Older children and adults who fly indoors want a very small quadcopter that lives in a coat pocket or on a desk and is never short of its charging lead. The product is a mini toy quadcopter with a hand-held radio controller that also serves as its storage case. Aircraft, controller and lead travel as one object, and one hand frees the aircraft.

It is a cheap gift-shelf product, so cost matters in every piece. The buyer makes small plastic toys in its own moulding shop and assembles them by hand at benches. Its toolroom wants tools that open straight, so any moving side core must earn its place. Assembly should need only simple nests.

The buyer supplies the charging lead, which gives 4.2 V at 0.15 A: 2 mm cable, a USB type A plug with a 26 × 16 × 8 mm body, and a 2.0 × 0.6 mm barrel plug. The controller runs on cells sold in any shop.

| Need | Target or limit |
|---|---|
| Yearly volume | 200,000 |
| Packed size, rotors in any position | 90 × 90 × 85 mm at most |
| Packed mass with cells | 125 g at most |
| Aircraft mass | 15 g at most |
| Thrust near the end of a charge | at least 1.5 times weight |
| Hover time | 0.07 h (about 4 min) |
| Aircraft supply | 3.7 V nominal, charged from USB in 60 min |
| Radio | 2.4 GHz, 10 m indoors |
| Force to free the stored aircraft | 15 N at most |
| Thumb against a stick's stop | 30 N |
| Thumb slipping against the aircraft's holder | 30 N sideways |
| Compression, EN 71-1 | 110 N on the controller's top |
| Controller's cells, IEC 62115 | opened only with a tool; screw stays with the cover |

---

**What the limits mean**

The aircraft sets the flight loads and the thumbs set the case loads. I plan on a 12.5 g aircraft. At 1.5 times weight it must still lift 19 g on a tired cell. A 30 N thumb is far more than anything in flight, so sticks and holder are sized for hands.

**1. Stack the three things**

- Side by side, a 75 mm controller and an aircraft 63 mm wide need 138 mm, against a limit of 90.
- With the aircraft inside the case, its tip circle of 81 mm just fits, but thin blades then share the space with a loose USB plug.
- So the aircraft clips on top, between the sticks. The controller closes a clear bowl, and the lead lies in the bowl.

The bowl is 78 mm across and 46 mm high. The controller's base is a 64.6 mm drum. The gap of about 4 mm to the bowl takes the 2 mm lead two deep, and 20 mm of height stays free below for the plugs.

**2. Lift from four direct-drive rotors**

Each 29 mm propeller sits on its own 6 × 12 mm coreless motor. Gears would add parts and mass. Motor centres are 34 × 39 mm apart, which leaves 5 mm between the nearest tips.

- A motor gives 0.42 mN·m/A above 0.05 A idle, so 0.65 A gives 0.25 mN·m. At 50,000 rpm I estimate 7.5 g of lift from that.
- Hover needs 3.1 g each: 50,000 × √(3.1/7.5) ≈ 32,000 rpm, 0.10 mN·m and 0.3 A.
- Behind the cell's resistance alone, the four together would lift an estimated 24 g at 3.7 V and 21 g at 3.4 V. The transistor in their common feed drops 2.1 A × 0.03 Ω = 0.06 V, which costs about 0.6 g and leaves 23.4 g and 20.4 g.
- Four motors draw 1.2 A in hover, so a 100 mAh cell lasts 0.1/1.2 = 0.083 h.

Each diagonal pair turns alike and the two pairs turn opposite ways, so speed alone controls climb, pitch, roll and yaw. The motor's own bronze bushes carry the shaft.

**3. Let the circuit board be the airframe**

A moulded frame under the board might weigh 1.5 g and cut thrust at 3.4 V from 1.63 to 1.46 times weight, which misses the target. The electronics need a board anyway, so 1 mm FR4 is routed into four open arms, each with two 1.3 mm struts. Copper along the struts feeds the motors, so they need only eight short leads.

**4. Hold each motor without screws or glue**

A PP cage presses into a 7.9 mm hole in the arm. Two clips catch under the board, and the motor, pushed in from below, stops them springing back. Ledges in two feet snap under the motor. They must bear the force when an owner presses a propeller back on, up to an estimated 28 N: 28 N / 2.5 mm² = 11 MPa. These ledges are undercuts that a straight pull cannot form, so this is the one tool with side cores.

**5. A dock that a hand can open**

Four lugs on the deck reach into the windows of the arms. The tail goes under two rigid rear hooks, then the nose presses down into two front spring catches, each overlapping by 0.3 mm. A front finger is 1.3 × 3.7 mm and 8 to 10 mm long, so it takes 1.3 to 2.6 N to bend 0.3 mm. Through the 45 degree hooks, with friction, the pair releases at about 5 to 10 N.

The rear hooks catch the arms 14.5 mm above the deck, so a 30 N slip at that height gives 435 N·mm at the root. A bare finger, 1.5 × 4.0 mm at the root, would see 290 MPa there, so these are braced to the shoulders beside them. The aircraft sits 8 degrees nose down, and its rear blades pass about 2.5 mm above the upright thumb pads.

**6. Sticks that stop on the case**

Bought 16 mm gimbals are too delicate to be end stops. A dome on each lever closes its well, and the well's edge stops the dome's square stem at 25 degrees. A 30 N thumb 22 mm above the pivot puts 30 × 22/13.1 = 50 N on that edge. The hollow stem bends with 30 × 8.9 = 267 N·mm on about 35 mm³, or 8 MPa. About 20 N remains for the gimbal's pivot.

**7. Cells under the controls**

Two AAA cells weigh 23 g. Two AA cells would take the packed mass from 100 g to 123 g before the bay and bowl grow to suit. Coil springs give 3.0 N on the shortest AAA and 4.2 N on the longest. Rails keep a reversed cell's flat end off the contact. The door hooks in with two tongues and closes with one captive screw.

**8. Wires, switches and radio**

The flight switch is rated 0.3 A, so it carries only the regulator and the 0.15 A charge. Motor current goes from the cell through a feed transistor under the board. The aircraft's aerial is about 30 mm of wire, a quarter wave at 2.4 GHz. Two wires join the cell bay to the controller's board.

Without the feed transistor, only the pull-downs on the four motor transistors would hold the motors off when the switch is open, and one failed part could start a motor in the hand. The feed transistor conducts only while the flight switch is closed and the firmware keeps pulsing its drive in flight. Twenty times a second the firmware also switches each motor off for 0.1 ms and reads the voltage that the motor makes. Four readings in a row that no turning motor would give end the pulses and switch off the four motor transistors too, so all four motors stop even if the feed transistor has failed short.

**Making it at 200,000 a year**

- Bowl, deck, base, door, domes, pads, sliders and rockers: injection-moulded ABS. The bowl is a transparent grade from a polished cavity. Blades of the core pass up through the deck to form its hooks, so that tool opens straight.
- Canopy and cages: injection-moulded PP, which bends at the snaps and fills a 0.8 mm wall.
- Propellers: injection-moulded PA6, one tool for each hand.
- Cell contacts: stamped from 0.3 mm DC01 steel and nickel-plated. Their springs are coiled wire.
- Boards: etched, populated and routed FR4.
- Foam pads: die cut.
- Bought: motors, flight cell, gimbals, switches, socket, lamp, screws and AAA cells. The buyer supplies the lead.

**Assembly**

1. Solder the socket and switch to the aircraft's board. Press in the cages, push the motors up from below and solder their leads.
2. Stick on the foam and cell, solder the cell with the switch off, and snap on the canopy. Press on the propellers with each motor's end cap supported.
3. Fit switches, sliders, lamp and gimbals to the controller's board. Press on the domes and cement the pads in.
4. Lay the rockers in the upturned deck, lower the board over its two guide pins, and drive two screws.
5. Solder the springs to their contacts, push the contacts into the base, and wire them. Close the case with four screws, then fit cells and door.
6. Wind the lead round the base, snap the controller into the bowl, and dock the aircraft.

Every press and snap before docking goes straight in, so simple nests are enough.

For service, the door gives access to the cells, and propellers pull off and press back on.

**Check against the brief**

| Target | Verdict before the changes listed below |
|---|---|
| Packed size | Met: 78 × 79 × 77 mm with blades at their worst, against 90 × 90 × 85 mm |
| Packed mass | About 100 g by estimate; to be weighed |
| Aircraft mass | About 12.5 g by estimate; to be weighed |
| Thrust | 20.4/12.5 = 1.6 at 3.4 V by calculation; to be tested |
| Hover | 0.083 h by calculation; to be tested |
| Supply and charging | 3.7 V met; 100 mAh / 150 mA = 40 min, with the final taper to be tested |
| Radio | 2.4 GHz met; 10 m to be tested |
| Freeing the aircraft | 5 to 10 N by estimate; to be tested, also with one hand, which must push off the deck because the case weighs only about 0.9 N |
| Thumb on stick | Stem 8 MPa, where ABS yields at about 40 MPa; gimbal pivot to be tested |
| Thumb on holder | Missed at the front catches; braced rear lugs to be tested |
| 110 N compression | To be tested; the deck's rim bears on the base, and four bosses bear through the board on its towers |
| Cell compartment | Met: the door's screw needs a screwdriver, and its 2 mm thread cannot drop through the door's 1.7 mm hole |
| Volume and cost | Moulding and stamping are usual at 200,000 a year; not costed, so cavities per tool, bench time and piece cost must be worked out before release |

Trade-offs, and what must still change:

- The front catches must bend to release, so a 30 N slip would overstress them. Each needs a rigid guard as tall as itself that takes the thumb and leaves it only the bend to release; its fit in the arm's window and the very thin mould blade between the two have to be worked out.
- The rotors have no guards, and a docked blade can point 6 mm beyond the bowl's rim. Each propeller needs a ring round its tips, clear of the thumb pads when docked. All four must weigh well under 1.1 g, since 20.4/(12.5 + 1.1) = 1.5 leaves no thrust to spare, and lift must be tested with them fitted. What carries them has to be worked out: on the cages, each would cross a corner of the canopy, which goes on later.
- The throttle has no centring spring, so it must be set near upright before docking.
- Four stalled motors draw 4.3 A, below the cell's 6 A trip, so only the firmware's cut protects them. It must be tested with the rotors held.

To the buyer: the model that follows still lacks the rings and the catch guards. Please hold its release for both; without the rings, someone could be hurt.

design.py (build123d, millimetres) builds the pieces and their assembly, and ends with product, the parts list, where each made piece names the folder of its shop programs. Its other words: bodies: what moves as one, the first standing still; joins: how the copies of a body hold; joints: a tree, each at 0 in the pose drawn; after: joints that move first; holds_by: the pair that keeps a setting, or hand, or load; loose: taken away before the rest moves; stops: copies that meet at the end of a range; followers: pushed along until they touch; springs: their two ends; cables: drawn only; order: each copy with the way it comes from, and how far; show: about six seconds of the product at work; limbs: a latch, tab or flap that bends as part of its piece; yearly: how many are made in a year; spec: the ratings, loads, sizes and flows of such a product; turn: leaves its place by turning; drives: what moves each axis; balances: it walks, flies, swims or balances. Part 1 of 2:

FILE: design.py
"""Nano quadcopter docked on its round 2.4 GHz transmitter, which closes the clear bowl that holds the charging lead."""

import math
from functools import cache

from build123d import *


DRAFT = 1
RIB_DRAFT = 0.6
ROOT_ROUND = 0.4
ON_FLOOR = (Align.CENTER, Align.CENTER, Align.MIN)
SIDES = (1, -1)

# ---------------------------------------------------------------- Bowl
BOWL_R, BOWL_WALL = 39, 1.4
BOWL_H, BOWL_KNEE, BOWL_FOOT_R = 46, 14.5, 32.5
SEAT_STEP, SEAT_DROP = 0.8, 1  # the ledge under the collar that the transmitter sits on
KNEE_ROUND, FOOT_ROUND = 30, 5
SEAM_Z = BOWL_H - 2  # deck and base meet here, and have their origin here
NUB_R, NUB_ARC, NUBS = 37.95, 12, 3  # snap nubs that hold the deck in the bowl
NUB_CREST = (0.65, 0.85)
NOTCH_W, NOTCH_DEPTH, NOTCH_LEAN = 18, 10, 30  # in the back of the rim, where a thumb lifts the transmitter by its ledge

# ---------------------------------------------------------------- Deck
DECK_R, BELT_R, BELT_H, DECK_H, DECK_ROUND = 37, 37.4, 1.8, 5.5, 1.2
WALL = 1.5
SKIRT_R = 35.8  # inside of the deck's wall
DECK_Z = SEAM_Z + DECK_H
STICK_X, STICK_Y = 19.8, 7.8
STICKS = [(-STICK_X, STICK_Y), (STICK_X, STICK_Y)]
MOUND_R, MOUND_H = 14.7, 8.5
WELL, WELL_ROUND = 17, 7
SLIDERS = [((0, -30), 0), ((0, -19.5), -90)]  # power and rate: centre and heading
SLIDER_WINDOW, POWER_RECESS = (7.6, 4.7), (11.5, 5.8, 0.5)
ROCKERS = [((-19.5, -18.5), 90), ((19.5, -15.8), 0)]  # pitch trim and roll trim: centre and heading
BEZEL = (14, 5.8, 0.7)
CASE_SCREWS = [(s * x, y) for s in SIDES[::-1] for x, y in ((11, -23), (9, 24))]
BOARD_SCREWS = [(0, 24), (0, -8)]
SCREW_D, PILOT_D, CLEAR_D, BOSS_D, HEAD_D, HEAD_H = 2, 1.6, 2.2, 4, 3.8, 1.66
GUIDE_PINS, GUIDE_D, GUIDE_OUT = [(s * 25, -10) for s in SIDES], 1.6, 3.4  # they find the board before its knobs and lamp reach their windows
BUZZER_AT, LAMP_AT = (0, 11), (0, 0)  # under the docked aircraft
LAMP_D, LAMP_H, LAMP_PITCH = 3, 5.2, 2.54  # T-1 lamp, its crown level with the deck

# ---------------------------------------------------------------- Base, cells and door
BASE_H, DRUM_R, CONE_H, BASE_ROUND = 22.5, 32.3, 10, 2.5
LIP_R, LIP_T, LIP_H = 35.65, 1, 1.5
CELL_D, CELL_L, CELL_Y = 10.3, 44.3, 5.4  # IEC R03 (AAA), 10.5 at most by 43.5 to 44.5
STRIP_T, PLATE_W, PLATE_H, BUTTON_D, BUTTON_H = 0.3, 9.4, 11.9, 2, 0.6  # cell contacts, each with a raised button
COIL_D, COIL_WIRE, COILS, COIL_L, COIL_FREE = 4.2, 0.4, 4, 4.2, 7.5  # within the minus pole's 4.3 flat; 1.2 N/mm: 3 N on the shortest cell, 4.2 N on the longest
BAY = (CELL_L + 2 * STRIP_T + BUTTON_H + COIL_L, 21.8, 13.4)
BAY_WALL, DOOR_T, DOOR_LEDGE, DOOR_PLAY = 1.3, 1.4, 1, 0.3
DOOR_SCREW_Y, DOOR_CUP_D, DOOR_PILOT, HEAD_ROOM_D, HEAD_SINK = -16.2, 7.2, 7.6, 4.4, 1.8
DOOR_SCREW_L, DOOR_SCREW_PITCH, NECK_D, NECK_L, CAPTIVE_HOLE = 8, 0.9, 1.4, 3, 1.7  # the thread forms its way through the door once; then the neck turns free in it and the screw can't drop out (IEC 62115)
TONGUE_X, TONGUE_W, TONGUE_L = 12, 5, 1.5
TOWER_D = 6.6
BASE_Z = SEAM_Z - BASE_H
CELL_Z = BASE_Z + DOOR_T + CELL_D / 2
TOOTH, TOOTH_X, TOOTH_BITE = 0.35, 3.5, 0.2  # barbs on the plates' edges
TAB_W, TAB_L, TAB_HOLE = 3, 3.6, 1.5
SLOT_W, RAIL_T, RAIL_REACH = 0.4, 1, 1  # the rails keep a reversed cell's flat end off the button

# ---------------------------------------------------------------- Transmitter board and controls
TX_R, TX_T, TX_TOP = 32.6, 1.2, SEAM_Z - 3
PIN_HOLE, PIN_D, PIN_L = 1, 0.6, 2.4
TX_WIRE_PADS, TX_AERIAL_PAD = [(17, -24), (19.5, -22)], (19.5, -6)
BUZZER_PITCH = 5
GIMBAL_W, GIMBAL_PIVOT, GIMBAL_TOP = 13, 6.5, 3.5  # 16 x 16 gimbal, over its potentiometers
GIMBAL_LEG, POT_T, POT_W, POT_PITCH = 5.8, 2.7, 8.6, 2.5
LEVER_D, LEVER_FLATS, LEVER_SEAT, LEVER_TOP = 4, 3, 6.5, 11
DOME_R, DOME_WALL, DOME_SPREAD = 11.7, 1, 77
STEM_D, STEM_ROUND, STEM_TOP, STEM_BORE = 6.6, 1.8, 20.7, 4.04  # squared like the well, whose edge stops it at the same swing all round, short of the lugs, and takes the thumb's force
PAD_D, PAD_TOP, PAD_H, PAD_CROWN, PAD_WALL = 11, 23, 3.4, 1.2, 1.2
DIMPLE_D, DIMPLE_RINGS = 0.9, [(0, 1), (2.3, 5), (4.2, 10)]
THROTTLE_BACK = 6
STICK_SWING = 25
PIVOT_Z = TX_TOP + GIMBAL_PIVOT
SWITCH, SWITCH_LEVER, SWITCH_PITCH, SLIDE = (8.6, 3.7, 3.6), (1.5, 3), 2.54, 2  # SS-12D00G3 slide switch
KNOB, KNOB_PROUD, KNOB_RIBS, KNOB_PITCH = (4.6, 4), 1, 4, 1.15
SLIDER_FLANGE, SLIDER_PLAY = (10.6, 6.2, 1.2), 0.3
KEY, KEY_PROUD, KEY_PLAY = (11, 3.1), 1.4, 0.3
TRUNNION_D, TRUNNION_Z, TRUNNION_LIFT, ROCK = 1.6, SEAM_Z + 2.8, 0.1, 3.8
TACT, PLUNGER, TACT_OFFSET, TACT_TRAVEL = (3, 4, 2), (1.4, 2, 0.5), 3.6, 0.25  # 3 x 4 x 2.5 tactile switch

# ---------------------------------------------------------------- Aircraft (origin: middle of the board's underside, nose toward -y)
DOCK_Y, DOCK_Z, DOCK_TILT = 8.1, DECK_Z + 11.3, 8
MOTOR_X, MOTOR_Y = 17, 19.5
QUADRANTS = [(-1, -1), (1, -1), (1, 1), (-1, 1)]
BOARD_T, POD_R, POD_HOLE, POD_CORNER = 1, 5.5, 7.9, 1.3
WAIST_X, WAIST_Y, WAIST_ROUND = 10.5, 6.2, 7
CORE_X, CORE_Y, CORE_TIP, WINDOW_Y = 6.6, 12.9, 15, 7.1
STRUT_W, INNER_STRUT_ANGLE, WINDOW_END = 1.3, 52, 5
NOSE_TAB = (5.6, 20.4)
KEYWAY_D, KEY_ANGLE = 1.2, 35  # keeps each cage from twisting
MOTOR_LAND, MOTOR_LAND_AT = (1.8, 0.68), 7.2  # under the two struts, so far from the motor's axis that the iron stays 2 clear of the cage
CELL_PADS, CELL_PAD_HOLE = [(1.5, 13.4), (-1.5, 13.4)], 1
AERIAL_PAD, AERIAL_D = (3.9, 11.8), 0.4
CAN_D, CAN_L, CAN_Z, SHAFT_D, SHAFT_OUT = 6, 12, -5.5, 0.8, 4.8  # 612 coreless motor
CAGE_R, CAGE_LID, CAGE_FLANGE_R, CAGE_SPLIT, FOOT_Z = 3.9, 0.75, 4.5, 4.2, -6.9
SLOT_ANGLE, CAGE_SLOT, CLIP_Z, BARB, CAGE_DRAFT = 31, 1, -1.4, 0.4, 0.6
CAGE_GRIP, BARB_WEDGE = 0.08, 30  # the cage is pressed into the arm, and its sloping barbs draw it down on its stops
SEAT_RIB_ANGLE, SEAT_RIB_ARC = 37, 10
LEDGE, LEDGE_W, LEDGE_PLAY = 0.6, 2.4, 0.1  # in each foot, under the motor; 2.5 mm2 in all bear 75 N
BOARD_PLAY = 0.1  # under the canopy's barbs, for a board that comes out thick
GRIP = 0.04  # interference of the press fits
HUB_D, HUB_EYE = 3.2, 0.5
HUB_H, HUB_Z, BLADE_Z = 4.6, 8, 3.5
HUB_LAND, HUB_PLAY = 1, 0.02  # the bore grips over this length only, 12 to 28 N, and guides the shaft below it
BLADE_LAND, BLADE_T = 0.35, 0.75  # a blade that the mould can fill
BLADE = [(0.9, 2, 26), (2.5, 2.7, 27), (4.5, 3.7, 23), (6.5, 4.4, 19), (8.5, 4.6, 15), (10.5, 4.3, 12), (12.3, 3.6, 11), (13.6, 2.6, 10), (14.2, 1.7, 9), (14.5, 0.7, 9)]  # radius, width, pitch angle
BLADE_ANGLES = [-33, 19, -37, 46]
LIPO, LIPO_ROUND, LIPO_HEAD, LIPO_Y = (13, 17.5, 7), 2.5, (10.5, 2.5, 4.2), -0.6  # 701320 pouch cell, 200 Wh/l; its protection board is taped on the head
FOAM, FOAM_ROUND, FOAM_Y = (8, 3, 1.2), 0.8, 6.5
JACK, JACK_Y, JACK_NOSE, JACK_SHELL, JACK_FLANGE = (3.6, 6.2, 3.3), -17.3, 1.8, 0.2, (4.8, 0.7)
JACK_LEG, JACK_HOLE = (0.6, 1.6), 0.8  # width and length of the legs that are soldered through the board
JACK_LEGS, JACK_PIN = [(s * (JACK[0] + JACK_SHELL) / 2, y) for s in SIDES for y in (-2.2, 1.7)], (0, JACK[1] / 2 + 0.5)
FLIGHT_SWITCH, FLIGHT_SWITCH_Y, FLIGHT_SLIDE = (6.7, 2.7, 1.4), -11, 1.5
FEED, FEED_AT = (2, 2, 0.75), (0, 9)  # the transistor in the motors' common feed, under the board

CANOPY_WALL = 0.8  # in PP, which fills so thin a wall
RIM_H, RIM_W, END_DRAFT = 1, 0.8, 12
CANOPY_ROWS = [(-16.5, 5.4, 6, 0), (-12.5, 7.2, 9.3, 0.4), (-8.5, 8.05, 11, 1), (-4, 8.05, 11.2, 1), (0, 8.05, 11.2, 1), (4, 8.05, 11.2, 1), (8.5, 8.05, 11, 1), (12.5, 7.3, 8.7, 0.5), (16.5, 5.6, 4.2, 0)]  # y, half width, height, squareness
CANOPY_ENDS = [(0, -15.9, 14), (5.4, -14.7, 3), (10.4, -9), (10.4, 10.4), (0, 16.5, 3)]
RIM = [(0, -17.1, 16), (5.8, -16, 4), (8.7, -12.6, 4), (8.7, 13.2, 2.5), (3.5, 15.7, 12), (0, 16.7, 1.5)]
RIM_TIES = [(-13.4, -11.2), (-8.6, -6), (-1.5, 3.5), (8, 11.2)]  # between them the side windows are open
ARCH_Z = 5.6
REAR_VENT = [(1.7, 0.9, 0.4), (5, -2.8, 0.3), (4.9, 4, 9), (1.8, 10.6, 0.3)]
FRONT_VENT = [(2.1, -3.6, 0.3), (3.6, -7.4, 9), (4.3, -11.4, 0.3), (5.5, -10.9, 0.3), (4.8, -6.6, 9), (2.9, -3.1, 0.3)]
BROW, BROW_H = [(0, -1.6), (2.9, -2.6), (4.9, -6.2), (5.4, -8), (6.2, -8), (6.1, -5.6), (4.8, -3.2), (0, 1.4)], 0.25
CREST = [(-0.2, 0.15, 11.55, 11.6), (-4.5, 1.8, 11.55, 12), (-8.5, 3.1, 11.2, 11.8), (-11.5, 3.7, 9.8, 10.6), (-14, 3.9, 7.9, 9)]  # y, half width, edge, ridge
CHEVRON, CHEVRON_STEP = [(0, -8.7), (2, -11), (3.5, -14.5), (0, -14.5)], 0.35
HOOK_AT, HOOK_W, HOOK_T, HOOK_DROP = 2.8, 1.6, 0.9, 1.1
BRIDGE_Y, NOSE_GAP = -16.4, 2.6

# The dock's lugs, measured from the end of each arm's window: along the arm toward the motor, and across it toward the inner strut.
LUG_AT, LUG_ACROSS, LUG_T, LUG_PROUD, LUG_PLAY = 6.2, (-2.2, 1.5), 1.5, 2.2, 0.15
LUG_BEVEL = (1.5, 4)  # width and height, off the rear fingers' corners, so that pad and thumb swing past
CATCH_T, CATCH = 1.3, 0.3  # the front fingers stand free and spring: 1.3 N each to pass, 1.2% strain at most, about 5 N to lift the nose
PEEL, PEEL_AT, CATCH_SWING = 2, (0, 17, -13), 4.5  # the nose is lifted out of the front catches, which eases the tail back from under the rear hooks
SHOULDER, SHOULDER_T, LUG_CHANNEL, LUG_DROP = (-2.7, 3.7), 1.2, (-7.5, -1.9), 2  # under the arm, between the motor's lead and the canopy's hook

# ---------------------------------------------------------------- Charging lead
LEAD_D, LEAD_TURNS, LEAD_TOP = 2, 3, SEAM_Z - CONE_H - 1
USB_BODY, USB_SHELL = (26, 16, 8), (12, 12, 4.5)  # USB type A
PLUG_D, PLUG_L, BARREL_D, BARREL_L = 4, 9, 2, 6  # 2.0 x 0.6 barrel plug


def tan(degrees):
    return math.tan(math.radians(degrees))


def polar(radius, degrees):
    return Vector(radius, 0).rotate(Axis.Z, degrees)


def outline(points, plane=Plane.XY):
    """A face through corners (u, v), or (u, v, radius) where they are rounded."""
    if sum(a[0] * b[1] - b[0] * a[1] for a, b in zip(points, points[1:] + points[:1])) < 0:
        points = points[::-1]
    with BuildSketch(plane) as face:
        Polygon(*[p[:2] for p in points], align=None)
        for u, v, radius in (p for p in points if len(p) == 3):
            fillet(face.vertices().sort_by_distance((u, v, 0))[0], radius)
    return face.sketch


def mirrored(points):
    return [(-p[0], *p[1:]) for p in points]


def both_sides(half):
    """A symmetric outline from the corners of its right half."""
    return half + mirrored([p for p in half[::-1] if p[0]])


def section(points, heading=0):
    """A half section (radius, height) to revolve about z, starting at a heading."""
    return outline(points, Plane.XZ.rotated((0, 0, heading)))


def at_height(z):
    return Plane.XY.offset(z)


def placed(spot, z=0):
    (x, y), heading = spot
    return Pos(x, y, z) * Rot(0, 0, heading)


DOCK = Pos(0, DOCK_Y, DOCK_Z) * Rot(DOCK_TILT, 0, 0)
PODS = [((sx * MOTOR_X, sy * MOTOR_Y), math.degrees(math.atan2(sy, sx))) for sx, sy in QUADRANTS]


# ================================================================ Aircraft

# The outer strut runs at 45 degrees from the waist, the inner one from the core's corner; the window lies between them.
STRUT_ROOT = Vector(CORE_X, CORE_Y)
STRUT_WAY, STRUT_SIDE = polar(1, INNER_STRUT_ANGLE), polar(1, INNER_STRUT_ANGLE - 90)
WINDOW_ROOT = Vector(CORE_X, CORE_Y - STRUT_W / math.cos(math.radians(INNER_STRUT_ANGLE)))
OUTER_STRUT_DROP = WAIST_X - WAIST_Y - STRUT_W * math.sqrt(2)
WINDOW_SUM = MOTOR_X + MOTOR_Y - WINDOW_END * math.sqrt(2)
WINDOW_OUTER = Vector(WINDOW_SUM + OUTER_STRUT_DROP, WINDOW_SUM - OUTER_STRUT_DROP) / 2
WINDOW_INNER = WINDOW_ROOT + STRUT_WAY * ((WINDOW_SUM - WINDOW_ROOT.X - WINDOW_ROOT.Y) / (STRUT_WAY.X + STRUT_WAY.Y))
STRUT_LINES = [((STRUT_ROOT + WINDOW_ROOT) / 2, INNER_STRUT_ANGLE), (Vector((OUTER_STRUT_DROP + WAIST_X - WAIST_Y) / 2, 0), 45)]  # a point on the middle of each, and its heading


def motor_land(root, heading):
    """The point of a strut's middle line where a motor lead is soldered."""
    along, to_motor = polar(1, heading), Vector(MOTOR_X, MOTOR_Y) - root
    return root + along * (to_motor.dot(along) - math.sqrt(MOTOR_LAND_AT**2 - to_motor.cross(along).length ** 2))


MOTOR_PADS = [tuple(motor_land(*line))[:2] for line in STRUT_LINES]  # plus and minus


def in_quadrant(points, sx, sy):
    return [(sx * p[0], sy * p[1], *p[2:]) for p in points]


def frame_outline():
    """The routed shape of the aircraft's board."""
    strut_end = STRUT_ROOT + STRUT_WAY * 10
    quarter = [(WAIST_X, WAIST_Y, WAIST_ROUND), (MOTOR_X + 2, MOTOR_X + 2 - WAIST_X + WAIST_Y), (strut_end.X, strut_end.Y), (CORE_X, CORE_Y, 0.6), (NOSE_TAB[0] / 2, CORE_TIP)]
    half = in_quadrant(quarter, 1, -1)[::-1] + quarter
    half = [(NOSE_TAB[0] / 2, -NOSE_TAB[1], 0.5), (*half[0], 0.6), *half[1:-1], (*half[-1], 3)]
    window = [(CORE_X, WINDOW_Y, 0.6), (WINDOW_Y + OUTER_STRUT_DROP, WINDOW_Y, 1), (WINDOW_OUTER.X, WINDOW_OUTER.Y, 0.6), (WINDOW_INNER.X, WINDOW_INNER.Y, 0.6), (CORE_X, WINDOW_ROOT.Y, 0.6)]
    corner = [(MOTOR_X, MOTOR_Y), (MOTOR_X + POD_R, MOTOR_Y), (MOTOR_X + POD_R, MOTOR_Y + POD_R, POD_CORNER), (MOTOR_X, MOTOR_Y + POD_R)]
    with BuildSketch() as frame:
        add(outline(both_sides(half)))
        with Locations(*[centre for centre, _ in PODS]):
            Circle(POD_R)
        for sx, sy in QUADRANTS:
            add(outline(in_quadrant(corner, sx, sy)))
        roots = [v for v in frame.vertices() if abs(math.hypot(abs(v.X) - MOTOR_X, abs(v.Y) - MOTOR_Y) - POD_R) < 0.01 and abs(v.X) + abs(v.Y) < MOTOR_X + MOTOR_Y]
        fillet(roots, 1.5)
        for sx, sy in QUADRANTS:
            add(outline(in_quadrant(window, sx, sy)), mode=Mode.SUBTRACT)
        with Locations(*[placed(pod) for pod in PODS]):
            Circle(POD_HOLE / 2, mode=Mode.SUBTRACT)
            with Locations(polar(POD_HOLE / 2, KEY_ANGLE)):
                Circle(KEYWAY_D / 2, mode=Mode.SUBTRACT)
    return frame.sketch


def make_frame_board():
    with BuildPart() as board:
        extrude(frame_outline(), BOARD_T)
        with Locations(AERIAL_PAD):
            Hole(AERIAL_D / 2 + 0.05)
        with Locations((0, JACK_Y)), Locations(*JACK_LEGS, JACK_PIN):
            Hole(JACK_HOLE / 2)
        with Locations(*CELL_PADS):
            Hole(CELL_PAD_HOLE / 2)
    return board.part


def arch(y, half, high, square):
    """One cross section of the canopy; its shoulders are squarest over the cell."""
    side = [(half, 0), ((0.96 - 0.04 * square) * half, (1.15 + 0.25 * square) * high), ((1.05 + 0.3 * square) * half, (1.025 - 0.125 * square) * high)]
    with BuildSketch(Plane.XZ.offset(-y)) as face:
        with BuildLine():
            Bezier(*side, *mirrored(side[::-1]))
            Line((-half, 0), (half, 0))
        make_face()
    return face.sketch


def canopy_roof(inset):
    """The long vault of the canopy, drawn in by inset."""
    rows = []
    for k, (y, half, high, square) in enumerate(CANOPY_ROWS):
        before, after = CANOPY_ROWS[max(k - 1, 0)], CANOPY_ROWS[min(k + 1, len(CANOPY_ROWS) - 1)]
        spread, fall = ((after[i] - before[i]) / (after[0] - before[0]) for i in (1, 2))
        rows.append(arch(y, half - inset * math.hypot(1, spread), high - inset * math.hypot(1, fall), square))
    with BuildPart() as roof:
        loft(rows)
    return roof.part


def inset_outline(points, inset, z):
    with BuildSketch(at_height(z)) as face:
        add(outline(both_sides(points)))
        if inset:
            offset(amount=-inset, kind=Kind.INTERSECTION)
    return face.sketch


@cache
def canopy_hull(inset):
    """The vault, closed by the sloping nose and tail."""
    with BuildPart() as hull:
        extrude(inset_outline(CANOPY_ENDS, inset, 0.4), 11.2 - inset, taper=END_DRAFT)
        add(canopy_roof(inset), mode=Mode.INTERSECT)
    return hull.part


def canopy_crest(drop=0, spread=0):
    """The ridged arrowhead on the canopy's nose."""
    gables = [outline(both_sides([(half + spread, 6), (half + spread, edge - drop - spread * (ridge - edge) / half), (0, ridge - drop)]), Plane.XZ.offset(-y)) for y, half, edge, ridge in CREST]
    with BuildPart() as crest:
        loft(gables)
    return crest.part


def canopy_openings():
    """The side windows and the doorway of the charging socket, all open to the board."""
    with BuildPart() as openings:
        for (_, start), (end, _) in zip(RIM_TIES, RIM_TIES[1:]):
            extrude(outline([(start, 0), (end, 0), (end - 0.4, ARCH_Z, 0.8), (start + 0.4, ARCH_Z, 0.8)], Plane.YZ), 10, both=True)
        extrude(outline(both_sides([(NOSE_GAP, 0), (NOSE_GAP - 0.3, ARCH_Z + 0.8, 0.8)]), Plane.XZ.offset(12)), 6)
    return openings.part


def hook_planes():
    """Upright planes across the four inner struts: x runs from the strut's edge into the window."""
    at = WINDOW_ROOT + STRUT_WAY * HOOK_AT
    planes = []
    for sx, sy in QUADRANTS:
        across = Vector(sx * STRUT_SIDE.X, sy * STRUT_SIDE.Y)
        planes.append(Plane((sx * at.X, sy * at.Y, 0), x_dir=across, z_dir=across.cross(Vector(0, 0, 1))))
    return planes


HOOK_PLAY, HOOK_WINDOW = 0.1, 0.8
RIM_TOP = BOARD_T + RIM_H
BRIDGE_Z = BOARD_T + JACK[2] + JACK_SHELL + 0.15


def hook_window(plane, bottom):
    """The window over a barb, through which the mould forms it."""
    return outline([(HOOK_PLAY - HOOK_WINDOW, bottom), (HOOK_PLAY, bottom), (HOOK_PLAY, RIM_TOP + 0.1), (HOOK_PLAY - HOOK_WINDOW, RIM_TOP + 0.1)], plane)


def make_canopy():
    with BuildPart() as step:
        extrude(outline(both_sides(CHEVRON), at_height(6.5)), 7)
        add(canopy_crest(CHEVRON_STEP, 0.1), mode=Mode.SUBTRACT)
    with BuildPart() as crest:
        add(canopy_crest())
        add(step.part, mode=Mode.SUBTRACT)
    with BuildPart() as brow:
        extrude(outline(both_sides(BROW), at_height(6)), 6)
        add(canopy_roof(-BROW_H), mode=Mode.INTERSECT)
    with BuildPart() as ties:
        for start, end in RIM_TIES:
            with Locations((0, (start + end) / 2, BOARD_T)):
                Box(20, end - start + 0.3, RIM_H, align=ON_FLOOR)
        with Locations((0, CORE_TIP, BOARD_T)):
            Box(4, 4, RIM_H, align=ON_FLOOR)
        with Locations(*[(s * (NOSE_GAP + 0.7), -CORE_TIP, BOARD_T) for s in SIDES]):
            Box(1.4, 4, RIM_H, align=ON_FLOOR)
        extrude(inset_outline(RIM, RIM_W / 2, 0), 3, mode=Mode.INTERSECT)
    with BuildPart() as rim:
        extrude(inset_outline(RIM, 0, BOARD_T), RIM_H)
        extrude(inset_outline(RIM, RIM_W, BOARD_T), RIM_H, mode=Mode.SUBTRACT)
        add(ties.part)
        # The rim arches over the charging socket.
        bridge = Plane.XZ.offset(-BRIDGE_Y)
        extrude(outline(both_sides([(NOSE_GAP + 1, BOARD_T), (NOSE_GAP + 0.7, BRIDGE_Z + RIM_W, 1.3)]), bridge), RIM_W / 2, both=True)
        extrude(outline(both_sides([(NOSE_GAP, 0), (NOSE_GAP - 0.3, BRIDGE_Z, 0.4)]), bridge), 2, both=True, mode=Mode.SUBTRACT)
        # Four ears hook round the inner struts.
        outer = HOOK_PLAY + HOOK_T
        for plane in hook_planes():
            extrude(outline([(-HOOK_WINDOW - 0.8, BOARD_T), (outer, BOARD_T), (outer, RIM_TOP, 0.4), (-HOOK_WINDOW - 0.8, RIM_TOP)], plane), HOOK_W / 2 + HOOK_T, both=True)
            extrude(outline([(HOOK_PLAY, BOARD_T), (HOOK_PLAY, -BOARD_PLAY), (-BARB, -BOARD_PLAY), (-BARB, -0.3 - BOARD_PLAY), (HOOK_PLAY + 0.1, -HOOK_DROP), (outer, -HOOK_DROP), (outer, BOARD_T)], plane), HOOK_W / 2, both=True)
            extrude(hook_window(plane, 0), HOOK_W / 2, both=True, mode=Mode.SUBTRACT)
    with BuildPart() as canopy:
        add(canopy_hull(0))
        add(brow.part)
        add(crest.part)
        add(canopy_openings(), mode=Mode.SUBTRACT)
        split(bisect_by=at_height(BOARD_T))
        add(rim.part)
        add(canopy_hull(CANOPY_WALL), mode=Mode.SUBTRACT)
        for vent in (REAR_VENT, FRONT_VENT, mirrored(REAR_VENT), mirrored(FRONT_VENT)):
            extrude(outline(vent, at_height(4)), 9, mode=Mode.SUBTRACT)
    return canopy.part


CAGE_BORE_R = (CAN_D - GRIP) / 2
CAN_TOP = CAN_Z + CAN_L
LEDGE_X, LEDGE_Z = CAN_D / 2 - LEDGE, CAN_Z - LEDGE_PLAY
BARB_R, FIT_R = POD_HOLE / 2 + BARB, (POD_HOLE + CAGE_GRIP) / 2
BARB_Z = -(BARB_R - FIT_R) * tan(BARB_WEDGE)


def cage_slots():
    """Four drafted slots, open at the foot, that part the two clips from the two feet."""
    half = CAGE_SLOT / 2
    with BuildPart() as slots:
        for heading in (clip + s * SLOT_ANGLE for clip in (90, 270) for s in SIDES):
            across = Plane.YZ.rotated((0, 0, heading)).offset(2)
            extrude(outline(both_sides([(half + (CAGE_SPLIT - FOOT_Z + 1) * tan(DRAFT), FOOT_Z - 1), (half, CAGE_SPLIT)]), across), 4)
    return slots.part


def cage_window(foot, length):
    """The window over a foot's ledge: it cools the can, and a side core forms the ledge through it."""
    with BuildPart() as window:
        across = Plane.YZ.rotated((0, 0, foot)).offset(LEDGE_X)
        extrude(outline(both_sides([(LEDGE_W / 2, LEDGE_Z), (LEDGE_W / 2, CAN_TOP)]), across), length)
    return window.part


def make_motor_cage():
    """Pressed into the arm from above. The motor, pushed in from below, snaps over the ledges of the feet and wedges the two clips out."""
    def outer(z):
        return CAGE_R - abs(z - BOARD_T) * tan(CAGE_DRAFT), z

    def inner(z):
        return CAGE_BORE_R + (CAGE_SPLIT - z) * tan(CAGE_DRAFT), z

    flange_top, lid, root = BOARD_T + CAGE_LID, CAN_TOP + CAGE_LID, CAGE_R - 0.3
    stop = [(root, -0.5), (FIT_R, -0.1), (FIT_R, BOARD_T), (CAGE_FLANGE_R, BOARD_T), (CAGE_FLANGE_R, flange_top, 0.3), (root, flange_top)]
    barb = [(root, CLIP_Z), (BARB_R, BARB_Z - 0.2), (BARB_R, BARB_Z), (FIT_R, 0.02), (FIT_R, BOARD_T), (root, BOARD_T + 2)]
    ledge = [(LEDGE_X, LEDGE_Z), (LEDGE_X, LEDGE_Z - 0.3), (root - 0.4, FOOT_Z + 0.1), (root - 0.1, FOOT_Z + 0.1), (root - 0.1, LEDGE_Z)]
    with BuildPart() as cage:
        seat = [(1.1, lid), (1.1, CAN_TOP), (CAGE_BORE_R, CAN_TOP), inner(CAGE_SPLIT), inner(FOOT_Z + 0.4), (inner(FOOT_Z)[0] + 0.2, FOOT_Z)]
        revolve(section([*seat, (*outer(FOOT_Z), 0.2), outer(BOARD_T), (*outer(lid), 0.7)]), Axis.Z)
        for clip in (90, 270):
            revolve(section(stop, clip + SLOT_ANGLE), Axis.Z, 180 - 2 * SLOT_ANGLE)
            revolve(section(barb, clip - SLOT_ANGLE), Axis.Z, 2 * SLOT_ANGLE)
        # Six straight ribs in the drafted bore grip the can: two in each foot, and one behind each clip.
        rib = [(CAGE_BORE_R, CAGE_SPLIT), (CAGE_BORE_R, CAN_Z), (root - 0.3, FOOT_Z + 0.1), (root, FOOT_Z + 0.1), (root, CAGE_SPLIT)]
        for heading in (foot + angle for foot in (0, 180) for angle in (-SEAT_RIB_ANGLE, SEAT_RIB_ANGLE, 90)):
            revolve(section(rib, heading - SEAT_RIB_ARC / 2), Axis.Z, SEAT_RIB_ARC)
        for clip in (90, 270):
            revolve(section([(2, CLIP_Z + 0.8), (root - 0.35, CLIP_Z), (5, CLIP_Z), (5, FOOT_Z), (2, FOOT_Z)], clip - SLOT_ANGLE), Axis.Z, 2 * SLOT_ANGLE, mode=Mode.SUBTRACT)
        for foot in (0, 180):
            extrude(outline(ledge, Plane.XZ.rotated((0, 0, foot))), LEDGE_W / 2, both=True)
            add(cage_window(foot, 3), mode=Mode.SUBTRACT)
        add(cage_slots(), mode=Mode.SUBTRACT)
        with Locations(polar(CAGE_R, KEY_ANGLE) + Vector(0, 0, -0.5)):
            Cylinder(KEYWAY_D / 2 - 0.1, BOARD_T + 0.5, align=ON_FLOOR)
    return cage.part


def blade_chord(width, pitch, hand):
    """Trailing and leading edge of a blade's underside; hand is 1 for a propeller that turns anticlockwise."""
    rise = width / 2 * tan(pitch)
    return Vector(-hand * width / 2, BLADE_Z - rise - BLADE_LAND), Vector(hand * width / 2, BLADE_Z + rise - BLADE_LAND)


def aerofoil(radius, width, pitch, hand):
    tail, nose = blade_chord(width, pitch, hand)
    land, belly = Vector(0, BLADE_LAND), Vector(0, (BLADE_T - BLADE_LAND) * min(1, width / 2))
    with BuildSketch(Plane.YZ.offset(radius)) as face:
        with BuildLine():
            Polyline(tail + land, tail, nose, nose + land)
            Bezier(nose + land, nose + (tail - nose) * 0.1 + land + belly * 1.5, nose + (tail - nose) * 0.7 + land + belly * 1.2, tail + land)
        make_face()
    return face.sketch


def make_propeller(hand):
    """The shaft's end stops on the step under the hub's eye, which sets the gap over the cage; the eye is too small to go on the shaft."""
    guide, grip, step = (SHAFT_D + HUB_PLAY) / 2, (SHAFT_D - GRIP) / 2, CAN_TOP + SHAFT_OUT - HUB_Z
    land = step - 0.1 - HUB_LAND
    bore = [(HUB_EYE / 2, HUB_H), (HUB_EYE / 2, step), (grip, step), (grip, land), (guide, land - 0.2), (guide, 0.3), (guide + 0.2, 0)]
    with BuildPart() as blade:
        loft([aerofoil(*row, hand) for row in BLADE])
    with BuildPart() as propeller:
        revolve(section([(HUB_D / 2 - 0.1, 0), (HUB_D / 2, BLADE_Z), (HUB_D / 2 - 0.05, HUB_H, 0.3), *bore]), Axis.Z)
        with PolarLocations(0, 2):
            add(blade.part)
    return propeller.part


def make_propeller_a():
    return make_propeller(-1)


def make_propeller_b():
    return make_propeller(1)


def make_foam_pad():
    with BuildPart() as pad:
        with BuildSketch():
            RectangleRounded(*FOAM[:2], FOAM_ROUND)
        extrude(amount=FOAM[2])
    return pad.part


# The coreless motor: a drawn can with its tube, a sleeve magnet, two sintered bushes, the brush cap and the cup rotor.
TUBE_R, TUBE_BORE_R, TUBE_Z, CAN_WALL, BUSH_L, CAP_RIM = 1, 0.8, 3.4, 0.25, 1.2, 0.4


def make_motor_can():
    inside, roof = CAN_D / 2 - CAN_WALL, CAN_L - CAN_WALL
    with BuildPart() as can:
        revolve(section([(inside, CAP_RIM), (CAN_D / 2, CAP_RIM), (CAN_D / 2, CAN_L, 0.4), (TUBE_BORE_R, CAN_L), (TUBE_BORE_R, TUBE_Z), (TUBE_R, TUBE_Z), (TUBE_R, roof), (inside, roof)]), Axis.Z)
    return can.part


def make_sleeve(bore_r, outer_r, length):
    with BuildPart() as sleeve:
        Cylinder(outer_r, length, align=ON_FLOOR)
        Hole(bore_r)
    return sleeve.part


def make_motor_cap():
    with BuildPart() as cap:
        revolve(section([(0, 0), (CAN_D / 2, 0), (CAN_D / 2, CAP_RIM), (CAN_D / 2 - CAN_WALL, CAP_RIM), (CAN_D / 2 - CAN_WALL, 1.1), (1, 1.1), (1, 0.6), (0, 0.6)]), Axis.Z)
        with PolarLocations(0, 2):
            with Locations((1.7, 0.9, 1.1)):
                Box(0.8, 0.8, 1, align=ON_FLOOR)
            with Locations((0.4, 0.75, 1.7)):
                Box(2.4, 0.1, 0.5)  # brush
    return cap.part


def make_motor_rotor():
    shaft = SHAFT_D / 2
    with BuildPart() as rotor:
        revolve(section([(0, 0.65), (shaft, 0.65), (shaft, 1.2), (0.65, 1.2), (0.65, 2.5), (2.55, 2.5), (2.55, 11.2), (2.25, 11.2), (2.25, TUBE_Z - 0.1), (shaft, TUBE_Z - 0.1), (shaft, CAN_L + SHAFT_OUT, 0.1), (0, CAN_L + SHAFT_OUT)]), Axis.Z)
    return rotor.part


def make_flight_cell():
    with BuildPart() as cell:
        with BuildSketch(Plane.XZ):
            RectangleRounded(LIPO[0], LIPO[2], LIPO_ROUND, align=(Align.CENTER, Align.MIN))
        extrude(amount=LIPO[1] / 2, both=True)
        fillet(cell.faces().filter_by(Axis.Y).edges(), 0.5)
        with BuildSketch(Plane.XZ.offset(-LIPO[1] / 2)):
            with Locations((0, 0.6)):
                RectangleRounded(LIPO_HEAD[0], LIPO_HEAD[2], 1.5, align=(Align.CENTER, Align.MIN))
        extrude(amount=-LIPO_HEAD[1])
    return cell.part


def make_socket_body():
    """Takes a 2.0 x 0.6 barrel plug."""
    with BuildPart() as body:
        Box(*JACK, align=ON_FLOOR)
        with BuildSketch(Plane.XZ.offset(JACK[1] / 2)):
            with Locations((0, JACK[2] / 2)):
                Circle(JACK[2] / 2 - 0.02)
        extrude(amount=JACK_NOSE)
        with Locations((0, 0.2 - (JACK[1] + JACK_FLANGE[1]) / 2)):
            Box(*JACK_FLANGE, JACK[2], align=ON_FLOOR)
        with BuildSketch(Plane.XZ.offset(JACK[1] / 2 + JACK_NOSE)):
            with Locations((0, JACK[2] / 2)):
                Circle(BARREL_D / 2 + 0.05)
                Circle(0.3, mode=Mode.SUBTRACT)
        extrude(amount=-BARREL_L, mode=Mode.SUBTRACT)
        # The tail of the centre pin.
        back, pin = JACK[1] / 2, JACK_PIN[1] - JACK_SHELL / 2
        tail = [(back, 0), (pin, 0), (pin, -JACK_LEG[1]), (pin + JACK_SHELL, -JACK_LEG[1]), (pin + JACK_SHELL, JACK_SHELL), (back, JACK_SHELL)]
        extrude(outline(tail, Plane.YZ), JACK_LEG[0] / 2, both=True)
    return body.part


def make_socket_shell():
    with BuildPart() as shell:
        with Locations((0, -0.4, 0)):
            Box(JACK[0] + 2 * JACK_SHELL, JACK[1] - 1.2, JACK[2] + JACK_SHELL, align=ON_FLOOR)
        fillet(shell.edges().filter_by(Axis.Y).group_by(Axis.Z)[-1], 0.3)
        with Locations(*[(x, y, -JACK_LEG[1]) for x, y in JACK_LEGS]):
            Box(JACK_SHELL, *JACK_LEG, align=ON_FLOOR)
        Box(*JACK, align=ON_FLOOR, mode=Mode.SUBTRACT)
        with Locations(*[(s * 1, -0.6, JACK[2]) for s in SIDES]):
            Box(0.6, 2.4, 1, mode=Mode.SUBTRACT)  # these slots free the contact tongue
    return shell.part


def make_feed_transistor():
    with BuildPart() as transistor:
        Box(*FEED, align=ON_FLOOR)
    return transistor.part


def make_switch_body(size, lever, travel, pins):
    """A slide switch; its lever runs in the slot on top."""
    with BuildPart() as body:
        Box(*size, align=ON_FLOOR)
        with Locations((0, 0, size[2] - 0.3)):
            Box(lever + travel, lever + 0.1, 0.3, align=ON_FLOOR, mode=Mode.SUBTRACT)
        with Locations((0, 0, size[2] - 0.9)):
            Box(lever + travel + 1.2, lever + 0.7, 0.6, align=ON_FLOOR, mode=Mode.SUBTRACT)
        if pins:
            with Locations((0, 0, -PIN_L)), GridLocations(SWITCH_PITCH, 0, pins, 1):
                Cylinder(PIN_D / 2, PIN_L, align=ON_FLOOR)
    return body.part


def make_switch_lever(width, height):
    with BuildPart() as lever:
        with Locations((0, 0, -0.85)):
            Box(width + 1, width + 0.6, 0.5, align=ON_FLOOR)
            Box(width, width, height + 0.85, align=ON_FLOOR)
        chamfer(lever.edges().group_by(Axis.Z)[-1], 0.2)
    return lever.part


# ================================================================ Transmitter

MOUND_SINK = (MOUND_R**2 - (WELL / 2) ** 2 - MOUND_H**2) / (2 * MOUND_H)
MOUND_BALL = math.hypot(MOUND_R, MOUND_SINK)


def mound(inset, bottom):
    """The spherical rise round a stick, from the height bottom upward, drawn in by inset."""
    radius, centre = MOUND_BALL - inset, DECK_H - MOUND_SINK
    foot = math.sqrt(radius**2 - (DECK_H - inset - centre) ** 2)
    with BuildSketch(Plane.XZ) as face:
        with BuildLine():
            Polyline((0, centre + radius), (0, bottom), (foot + 0.05, bottom), (foot, DECK_H - inset))
            RadiusArc((foot, DECK_H - inset), (0, centre + radius), -radius)
        make_face()
    with BuildPart() as rise:
        revolve(face.sketch, Axis.Z)
    return rise.part


def lug_frames(sx, sy):
    """The end of an arm's window in the deck's coordinates: on the board's underside, and upright through its upper edge. Then the sign of 'across'."""
    arm = Pos(0, 0, -SEAM_Z) * DOCK * placed(PODS[QUADRANTS.index((sx, sy))]) * Pos(-WINDOW_END, 0)
    return Plane(arm), Plane((arm * Pos(0, 0, BOARD_T)).position, x_dir=(sx, sy, 0), z_dir=(0, 0, 1)), sx * sy


def lug_prism(sx, sy, back, front, heights, widen=RIB_DRAFT):
    """Stands at a lug's finger between two heights; back and front are (place at the board, lean going down)."""
    _, upright, side = lug_frames(sx, sy)
    faces = []
    for z in heights:
        depth = upright.origin.Z - z
        along = [at + depth * tan(lean) for at, lean in (back, front)]
        near, far = (side * (v + s * depth * tan(widen)) for v, s in zip(LUG_ACROSS, (-1, 1)))
        faces.append(outline([(along[0], near), (along[1], near), (along[1], far), (along[0], far)], upright.offset(-depth)))
    with BuildPart() as prism:
        loft(faces)
    return prism.part


def lug_blade(sx, sy):
    """The blade of the mould that comes up through the deck to form a finger's face and the underside of its hook."""
    arm, upright, _ = lug_frames(sx, sy)
    with BuildPart() as blade:
        add(lug_prism(sx, sy, (-LUG_PLAY, -RIB_DRAFT), (CATCH + 0.5, 3), (DECK_H - WALL - 0.5, upright.origin.Z + 2)))
        split(bisect_by=arm.offset(BOARD_T + CATCH + 0.05), keep=Keep.BOTTOM)
    return blade.part


def make_lug(sx, sy):
    """One arm rests on the shoulder of a channel, and a finger hooks over the end of its window. The rear fingers are braced, the front ones spring."""
    arm, upright, side = lug_frames(sx, sy)
    braced, foot = sy > 0, DECK_H - 0.5
    (near, far), (edge, tip), (end, reach) = LUG_ACROSS, SHOULDER, LUG_CHANNEL
    channel = [(edge - 1, far), (edge - 1, far + LUG_T), (end, far + LUG_T), (end, reach), (end + LUG_T, reach), (end + LUG_T, far)]
    brace = [(edge - SHOULDER_T, far - 0.2 - LUG_T), (-1, far - 0.2 - LUG_T), (-1, far - 0.2), (edge, far - 0.2)]
    shoulder = [(edge, tip), (edge - SHOULDER_T, tip), *(brace if braced else [(edge - SHOULDER_T, far - 0.3), (edge, far - 0.3)])]
    hook = [(-0.6, BOARD_T - 0.6), (CATCH, BOARD_T + CATCH), (CATCH, BOARD_T + CATCH + 0.1), (-0.4, LUG_PROUD), (-0.6, LUG_PROUD)]
    heights = (foot, upright.origin.Z + 3)
    with BuildPart() as finger:
        extrude(outline(hook, Plane(arm.origin, x_dir=arm.x_dir, z_dir=-arm.y_dir)), 3, both=True)
        add(lug_prism(sx, sy, (-1, 0), (1, 0), heights), mode=Mode.INTERSECT)
        add(lug_prism(sx, sy, (-LUG_PLAY - (LUG_T if braced else CATCH_T), -RIB_DRAFT), (-LUG_PLAY, -RIB_DRAFT), heights))
        split(bisect_by=arm.offset(LUG_PROUD), keep=Keep.BOTTOM)
        for outward, (wide, high) in ((Vector(-1, 0), (0.5, 0.5)), (Vector(0, -side), LUG_BEVEL if braced else (0.4, 0.4))):
            corner = Vector(-LUG_PLAY - CATCH_T, side * near, LUG_PROUD - high)
            split(bisect_by=Plane(arm.location * Plane(corner, z_dir=outward * high + Vector(0, 0, wide)).location), keep=Keep.BOTTOM)
    with BuildPart() as lug:
        for shape, top in ((channel, -LUG_DROP), (shoulder, 0)):
            extrude(outline([(u, side * v) for u, v in shape], upright), foot - upright.origin.Z, taper=-RIB_DRAFT)
            split(bisect_by=arm.offset(top), keep=Keep.BOTTOM)
        add(finger.part)
    return lug.part


def nub(play=0):
    low, high = NUB_CREST
    return [(BELT_R - 0.2, -play), (BELT_R, -play), (NUB_R + play, low), (NUB_R + play, high + play), (BELT_R - 0.2, BELT_H - 0.1 + play)]


def make_deck():
    under, board = DECK_H - WALL, TX_TOP - SEAM_Z
    with BuildPart() as deck:
        revolve(section([(0, 0), (BELT_R, 0), (BELT_R, BELT_H), (DECK_R, BELT_H + 0.3), (DECK_R - 0.1, DECK_H, DECK_ROUND), (0, DECK_H)]), Axis.Z)
        for k in range(NUBS):
            revolve(section(nub(), k * 360 / NUBS - NUB_ARC / 2), Axis.Z, NUB_ARC)
        with Locations(*STICKS):
            add(mound(0, DECK_H - 1))
        for sx, sy in QUADRANTS:
            add(lug_blade(sx, sy), mode=Mode.SUBTRACT)
            add(make_lug(sx, sy))
        with BuildPart(mode=Mode.PRIVATE) as bezel:
            with BuildSketch(at_height(DECK_H)):
                SlotOverall(*BEZEL[:2])
            extrude(amount=BEZEL[2], taper=35)
            fillet(bezel.edges().group_by(Axis.Z)[-1], 0.6)
        with Locations(*map(placed, ROCKERS)):
            add(bezel.part)
        revolve(section([(0, 0), (SKIRT_R + 0.3, 0), (SKIRT_R, 0.3), (SKIRT_R - 0.2, under, 0.5), (0, under)]), Axis.Z, mode=Mode.SUBTRACT)
        with Locations(*STICKS):
            add(mound(WALL, under - 0.5), mode=Mode.SUBTRACT)
        # Screw bosses, and the cheeks that carry the rockers' trunnions.
        with BuildPart(mode=Mode.PRIVATE) as boss:
            root = BOSS_D / 2 + (under - board) * tan(RIB_DRAFT)
            revolve(section([(0, board), (BOSS_D / 2, board), (root, under, ROOT_ROUND / 2), (root + 0.6, under), (root + 0.6, under + 0.2), (0, under + 0.2)]), Axis.Z)
        with BuildPart(mode=Mode.PRIVATE) as pilot_hole:
            revolve(section([(0, board), (SCREW_D / 2 + 0.1, board), (PILOT_D / 2, board + 0.4), (PILOT_D / 2 - 0.08, under + 0.3, 0.3), (0, under + 0.3)]), Axis.Z)
        with Locations(*CASE_SCREWS, *BOARD_SCREWS):
            add(boss.part)
            add(pilot_hole.part, mode=Mode.SUBTRACT)
        tip = board - GUIDE_OUT
        with BuildPart(mode=Mode.PRIVATE) as guide:
            revolve(section([(0, tip), (0.3, tip), (GUIDE_D / 2 - (under - tip) * tan(RIB_DRAFT), tip + 0.8), (GUIDE_D / 2, under, ROOT_ROUND), (GUIDE_D, under), (GUIDE_D, under + 0.2), (0, under + 0.2)]), Axis.Z)
        with Locations(*GUIDE_PINS):
            add(guide.part)
        axis, seat = TRUNNION_Z - SEAM_Z, TRUNNION_D / 2 + 0.1
        with BuildPart(mode=Mode.PRIVATE) as cheek:
            extrude(outline(both_sides([(2 * seat + 0.1, axis - 1.4), (2 * seat + 0.2, under)]), Plane.XZ), 0.5, both=True)
            extrude(outline(both_sides([(seat + 0.3, axis - 1.4), (seat, axis - 1), (seat, axis + seat + TRUNNION_LIFT, seat - 0.01)]), Plane.XZ), 0.5, both=True, mode=Mode.SUBTRACT)
        with Locations(*map(placed, ROCKERS)), GridLocations(0, KEY[1] + 2 * KEY_PLAY + 1.1, 1, 2):
            add(cheek.part)
        # Openings for sticks, keys, sound and lamp.
        with BuildSketch(at_height(under)):
            with Locations(*STICKS):
                RectangleRounded(WELL, WELL, WELL_ROUND)
            with Locations(*map(placed, ROCKERS)):
                SlotOverall(KEY[0] + 2 * KEY_PLAY + 0.4, KEY[1] + 2 * KEY_PLAY)
            with Locations(*map(placed, SLIDERS)):
                RectangleRounded(*SLIDER_WINDOW, 0.3)
            with Locations(BUZZER_AT), PolarLocations(2.4, 5, 90):
                Circle(0.6)
            with Locations(LAMP_AT):
                Circle(LAMP_D / 2 + 0.15)
        extrude(amount=WALL + MOUND_H + 3, mode=Mode.SUBTRACT)
        with BuildSketch(at_height(under)), Locations(*map(placed, SLIDERS)):
            RectangleRounded(*(size + 0.6 for size in SLIDER_WINDOW), 0.6)
        extrude(amount=0.4, taper=45, mode=Mode.SUBTRACT)  # leads the knob in
        with BuildSketch(at_height(DECK_H)):
            with Locations(placed(SLIDERS[0])):
                RectangleRounded(*POWER_RECESS[:2], 0.8)
        extrude(amount=-POWER_RECESS[2], taper=30, mode=Mode.SUBTRACT)
    return deck.part


DOOR = (BAY[0] + 2 * DOOR_LEDGE, BAY[1] + 2 * DOOR_LEDGE)


def door_outline(grow, z):
    with BuildSketch(at_height(z)) as face:
        RectangleRounded(DOOR[0] + 2 * grow, DOOR[1] + 2 * grow, 1.2 + grow)
        with Locations((0, DOOR_SCREW_Y / 2)):
            SlotCenterToCenter(-DOOR_SCREW_Y, DOOR_CUP_D + 2 * grow, rotation=90)
    return face.sketch


def base_hollows(grow):
    """What the underside of the base sinks in: cell bay, door recess and screw towers, grown by a wall or a part of it."""
    floor, board = -BASE_H, TX_TOP - TX_T - SEAM_Z
    share = grow / BAY_WALL
    with BuildPart() as hollows:
        with BuildSketch(at_height(floor + BAY[2] + grow)):
            Rectangle(BAY[0] + 2 * grow, BAY[1] + 2 * grow)
        extrude(amount=-BAY[2] - grow, taper=-RIB_DRAFT)
        extrude(door_outline(grow, floor), DOOR_T + grow)
        with Locations((0, DOOR_SCREW_Y, floor)):
            Cylinder(DOOR_CUP_D / 2 + grow - 0.01, DOOR_T + HEAD_SINK + grow, align=ON_FLOOR)
        tall = board - floor - BAY_WALL + grow
        top_r = (HEAD_ROOM_D + (TOWER_D - HEAD_ROOM_D) * share) / 2
        with Locations(*[(x, y, floor) for x, y in CASE_SCREWS]):
            Cone(top_r + tall * tan(RIB_DRAFT), top_r, tall, align=ON_FLOOR)
    return hollows.part


def tongue_slots():
    """Slots down the bay's back wall; the door's tongues hook over the floor at their foot."""
    with BuildPart() as slots:
        with BuildSketch(at_height(DOOR_T - BASE_H)):
            with Locations(*[(s * TONGUE_X, BAY[1] / 2 + 1.7) for s in SIDES]):
                Rectangle(TONGUE_W + 0.6, 4.4)
        extrude(amount=BAY[2], taper=-DRAFT)
    return slots.part


def make_base():
    floor, ceiling, end = -BASE_H, BAY[2] - BASE_H, BAY[0] / 2
    drum_foot = DRUM_R - (BASE_H - CONE_H) * tan(DRAFT)
    with BuildPart() as base:
        outside = [(0, floor), (drum_foot, floor, BASE_ROUND), (DRUM_R, -CONE_H), (BELT_R - SEAT_STEP - 0.1, -SEAT_DROP), (BELT_R - 0.1, -SEAT_DROP), (BELT_R - 0.1, 0), (LIP_R, 0), (LIP_R - 0.05, LIP_H - 0.3), (LIP_R - 0.3, LIP_H)]
        inside = [(LIP_R - LIP_T - 0.05, LIP_H), (LIP_R - LIP_T - 0.15, -1.7), (DRUM_R - WALL, 0.4 - CONE_H), (drum_foot - WALL, floor + DOOR_T, BASE_ROUND - WALL), (0, floor + DOOR_T)]
        revolve(section(outside + inside), Axis.Z)
        add(base_hollows(BAY_WALL))
        with Locations((0, DOOR_SCREW_Y, floor + DOOR_T + HEAD_SINK + BAY_WALL)):
            Cone(BOSS_D / 2 + 0.2, BOSS_D / 2, DOOR_PILOT + 1 - BAY_WALL, align=ON_FLOOR)
        add(base_hollows(0), mode=Mode.SUBTRACT)
        add(tongue_slots(), mode=Mode.SUBTRACT)
        with Locations(*CASE_SCREWS):
            Hole(CLEAR_D / 2, BASE_H)
        with Locations((0, DOOR_SCREW_Y, floor + DOOR_T + HEAD_SINK)):
            Cone(PILOT_D / 2, PILOT_D / 2 - 0.08, DOOR_PILOT, align=ON_FLOOR, mode=Mode.SUBTRACT)
            Cone(CLEAR_D / 2 + 0.1, CLEAR_D / 2, NECK_L - DOOR_T, align=ON_FLOOR, mode=Mode.SUBTRACT)
        # Rails hold the contact plates against the bay's end walls.
        rail_x, rail_h = end - SLOT_W - RAIL_T / 2, BAY[2] - DOOR_T - 0.6
        slot = PLATE_W / 2 + TOOTH - TOOTH_BITE
        edge = CELL_Y + slot
        with BuildSketch(at_height(ceiling)):
            with GridLocations(2 * rail_x, 2 * edge, 2, 2):
                Rectangle(RAIL_T, 2 * RAIL_REACH)
            with Locations((rail_x, 0)):
                Rectangle(RAIL_T, 2 * (CELL_Y - slot + RAIL_REACH))
        extrude(amount=-rail_h, taper=RIB_DRAFT)
        with BuildSketch(at_height(ceiling)):
            with GridLocations(2 * end - SLOT_W, 2 * (edge + 0.5), 2, 2):
                Rectangle(RAIL_T + SLOT_W, 1)
            with Locations((end - SLOT_W / 2, 0)):
                Rectangle(RAIL_T + SLOT_W, 2 * (CELL_Y - slot))
        extrude(amount=-rail_h)
        # A keel parts the two cells and two ribs hold them down; the solder tabs pass through the bay's ceiling.
        with BuildSketch(at_height(ceiling)):
            Rectangle(30, 1.6)
        extrude(amount=-4, taper=5)
        with BuildSketch(at_height(ceiling)), GridLocations(24, 0, 2, 1):
            Rectangle(1, BAY[1])
        extrude(amount=DOOR_T + CELL_D + 0.5 - BAY[2])
        with Locations(*[(end - 0.5, s * CELL_Y, ceiling) for s in SIDES]):
            Box(1, TAB_W + 0.4, BAY_WALL, align=ON_FLOOR, mode=Mode.SUBTRACT)
    return base.part

def make_battery_door():
    edge = DOOR[1] / 2
    with BuildPart() as door:
        extrude(door_outline(-DOOR_PLAY, 0), DOOR_T)
        with Locations((0, DOOR_SCREW_Y)):
            Cylinder(DOOR_CUP_D / 2 - DOOR_PLAY, DOOR_T + HEAD_SINK, align=ON_FLOOR)
            Cylinder(HEAD_ROOM_D / 2, HEAD_SINK + 0.2, align=ON_FLOOR, mode=Mode.SUBTRACT)
            Hole(CAPTIVE_HOLE / 2)
        tongue = [(edge - 1.6, DOOR_T), (edge - DOOR_PLAY, DOOR_T), (edge - DOOR_PLAY, DOOR_T + 0.05), (edge + TONGUE_L - 0.4, DOOR_T + 0.05), (edge + TONGUE_L, DOOR_T + 0.4), (edge + TONGUE_L, DOOR_T + 1.2), (edge - 1.4, DOOR_T + 1.2)]
        for s in SIDES:
            extrude(outline(tongue, Plane.YZ.offset(s * TONGUE_X)), TONGUE_W / 2, both=True)
        with Locations((0, 0, DOOR_T)), GridLocations(20, 0, 2, 1):
            Box(8, 1.2, 1.4, align=ON_FLOOR)
    return door.part


# A contact lies along x from its top edge, its back on z = 0. Its button meets a cell's plus pole, or centres the spring for a minus pole.
BUTTON_X = BASE_Z + BAY[2] - CELL_Z


def barbed_edge(y):
    return [(0, y, 0.5), (TOOTH_X - 1.5, y), (TOOTH_X - 0.2, y + TOOTH), (TOOTH_X, y + TOOTH), (TOOTH_X, y), (PLATE_H, y, 0.5)]


CONTACT_PLAN = [(-TAB_L, TAB_W / 2, 0.6), (0, TAB_W / 2, 0.2), *barbed_edge(PLATE_W / 2)]
BRIDGE_PLAN = barbed_edge(CELL_Y + PLATE_W / 2)
CONTACT_HOLE, BRIDGE_HOLE = (TAB_W / 2 - TAB_L, 0), (PLATE_H / 2, 0)


def contact_corners(half):
    return half + [(p[0], -p[1], *p[2:]) for p in half[::-1]]


def make_contact(half, hole, buttons):
    with BuildPart() as contact:
        extrude(outline(contact_corners(half)), STRIP_T)
        with Locations(hole):
            Hole(TAB_HOLE / 2)
        for z, mode in ((STRIP_T, Mode.ADD), (0, Mode.SUBTRACT)):
            with Locations(*[(BUTTON_X, y, z) for y in buttons]):
                Cone(BUTTON_D / 2 + BUTTON_H, BUTTON_D / 2, BUTTON_H, align=ON_FLOOR, mode=mode)
    return contact.part


def make_cell_spring():
    return make_sleeve(COIL_D / 2 - COIL_WIRE, COIL_D / 2, COIL_L)


def make_cell_contact():
    return make_contact(CONTACT_PLAN, CONTACT_HOLE, [0])


def make_bridge_contact():
    return make_contact(BRIDGE_PLAN, BRIDGE_HOLE, [CELL_Y, -CELL_Y])


def bowl_wall(inset):
    """The bowl's wall from the middle of its floor to the knee, drawn in by inset."""
    knee = BOWL_R - SEAT_STEP - (BOWL_H - BOWL_KNEE) * tan(DRAFT)
    lean = math.degrees(math.atan2(knee - BOWL_FOOT_R, BOWL_KNEE))
    return [(0, inset), (BOWL_FOOT_R - inset * tan(45 - lean / 2), inset, FOOT_ROUND - inset), (knee - inset, BOWL_KNEE + inset * tan(lean / 2), KNEE_ROUND - inset)]


def thumb_notch():
    low = BOWL_H - NOTCH_DEPTH
    with BuildPart() as notch:
        extrude(outline(both_sides([(NOTCH_W / 2, low, 6), (NOTCH_W / 2 + (NOTCH_DEPTH + 1) * tan(NOTCH_LEAN), BOWL_H + 1)]), Plane.XZ), -2 * BOWL_R)
    return notch.part


def make_bowl():
    mouth, seat = BOWL_R - BOWL_WALL, SEAM_Z - SEAT_DROP
    collar = [(BOWL_R - SEAT_STEP - 0.1, seat - 2.5, 2), (BOWL_R - 0.05, seat - 0.5, 2), (BOWL_R, BOWL_H, 0.3), (mouth + 0.45, BOWL_H), (mouth, BOWL_H - 0.45), (mouth - 0.04, seat), (mouth - SEAT_STEP - 0.05, seat)]
    with BuildPart() as bowl:
        revolve(section([*bowl_wall(0), *collar, *bowl_wall(BOWL_WALL)[::-1]]), Axis.Z)
        revolve(section([(r, SEAM_Z + z) for r, z in nub(0.03)]), Axis.Z, mode=Mode.SUBTRACT)
        add(thumb_notch(), mode=Mode.SUBTRACT)
    return bowl.part


GIMBAL_LEGS = [(sx * GIMBAL_LEG, sy * GIMBAL_LEG) for sx, sy in QUADRANTS]
POT_HEADINGS = (0, -90)
POT_PINS = [((GIMBAL_W + POT_T) / 2, k * POT_PITCH) for k in (-1, 0, 1)]
SWITCH_PINS = [(k * SWITCH_PITCH, 0) for k in (-1, 0, 1)]


def make_transmitter_board():
    with BuildPart() as board:
        Cylinder(TX_R, TX_T, align=ON_FLOOR)
        with Locations(*CASE_SCREWS, *BOARD_SCREWS):
            Hole(CLEAR_D / 2)
        with Locations(*STICKS):
            with Locations(*GIMBAL_LEGS):
                Hole(PIN_HOLE / 2)
            with Locations(*[Rot(0, 0, heading) for heading in POT_HEADINGS]), Locations(*POT_PINS):
                Hole(PIN_HOLE / 2)
        with Locations(*map(placed, SLIDERS)), Locations(*SWITCH_PINS):
            Hole(PIN_HOLE / 2)
        with Locations(*TX_WIRE_PADS, TX_AERIAL_PAD):
            Hole(PIN_HOLE / 2)
        for centre, pitch in ((BUZZER_AT, BUZZER_PITCH), (LAMP_AT, LAMP_PITCH)):
            with Locations(centre), GridLocations(pitch, 0, 2, 1):
                Hole(PIN_HOLE / 2)
        with Locations(*GUIDE_PINS):
            Hole(GUIDE_D / 2)
    return board.part


def make_lamp():
    """Origin on its flange; the leads stand it off the board."""
    leads = DECK_Z - LAMP_H - TX_TOP + PIN_L
    with BuildPart() as lamp:
        revolve(section([(0, 0), (LAMP_D / 2 + 0.4, 0), (LAMP_D / 2 + 0.4, 1), (LAMP_D / 2, 1), (LAMP_D / 2, LAMP_H, 1.4), (0, LAMP_H)]), Axis.Z)
        with Locations((0, 0, -leads)), GridLocations(LAMP_PITCH, 0, 2, 1):
            Cylinder(PIN_D / 2, leads, align=ON_FLOOR)
    return lamp.part
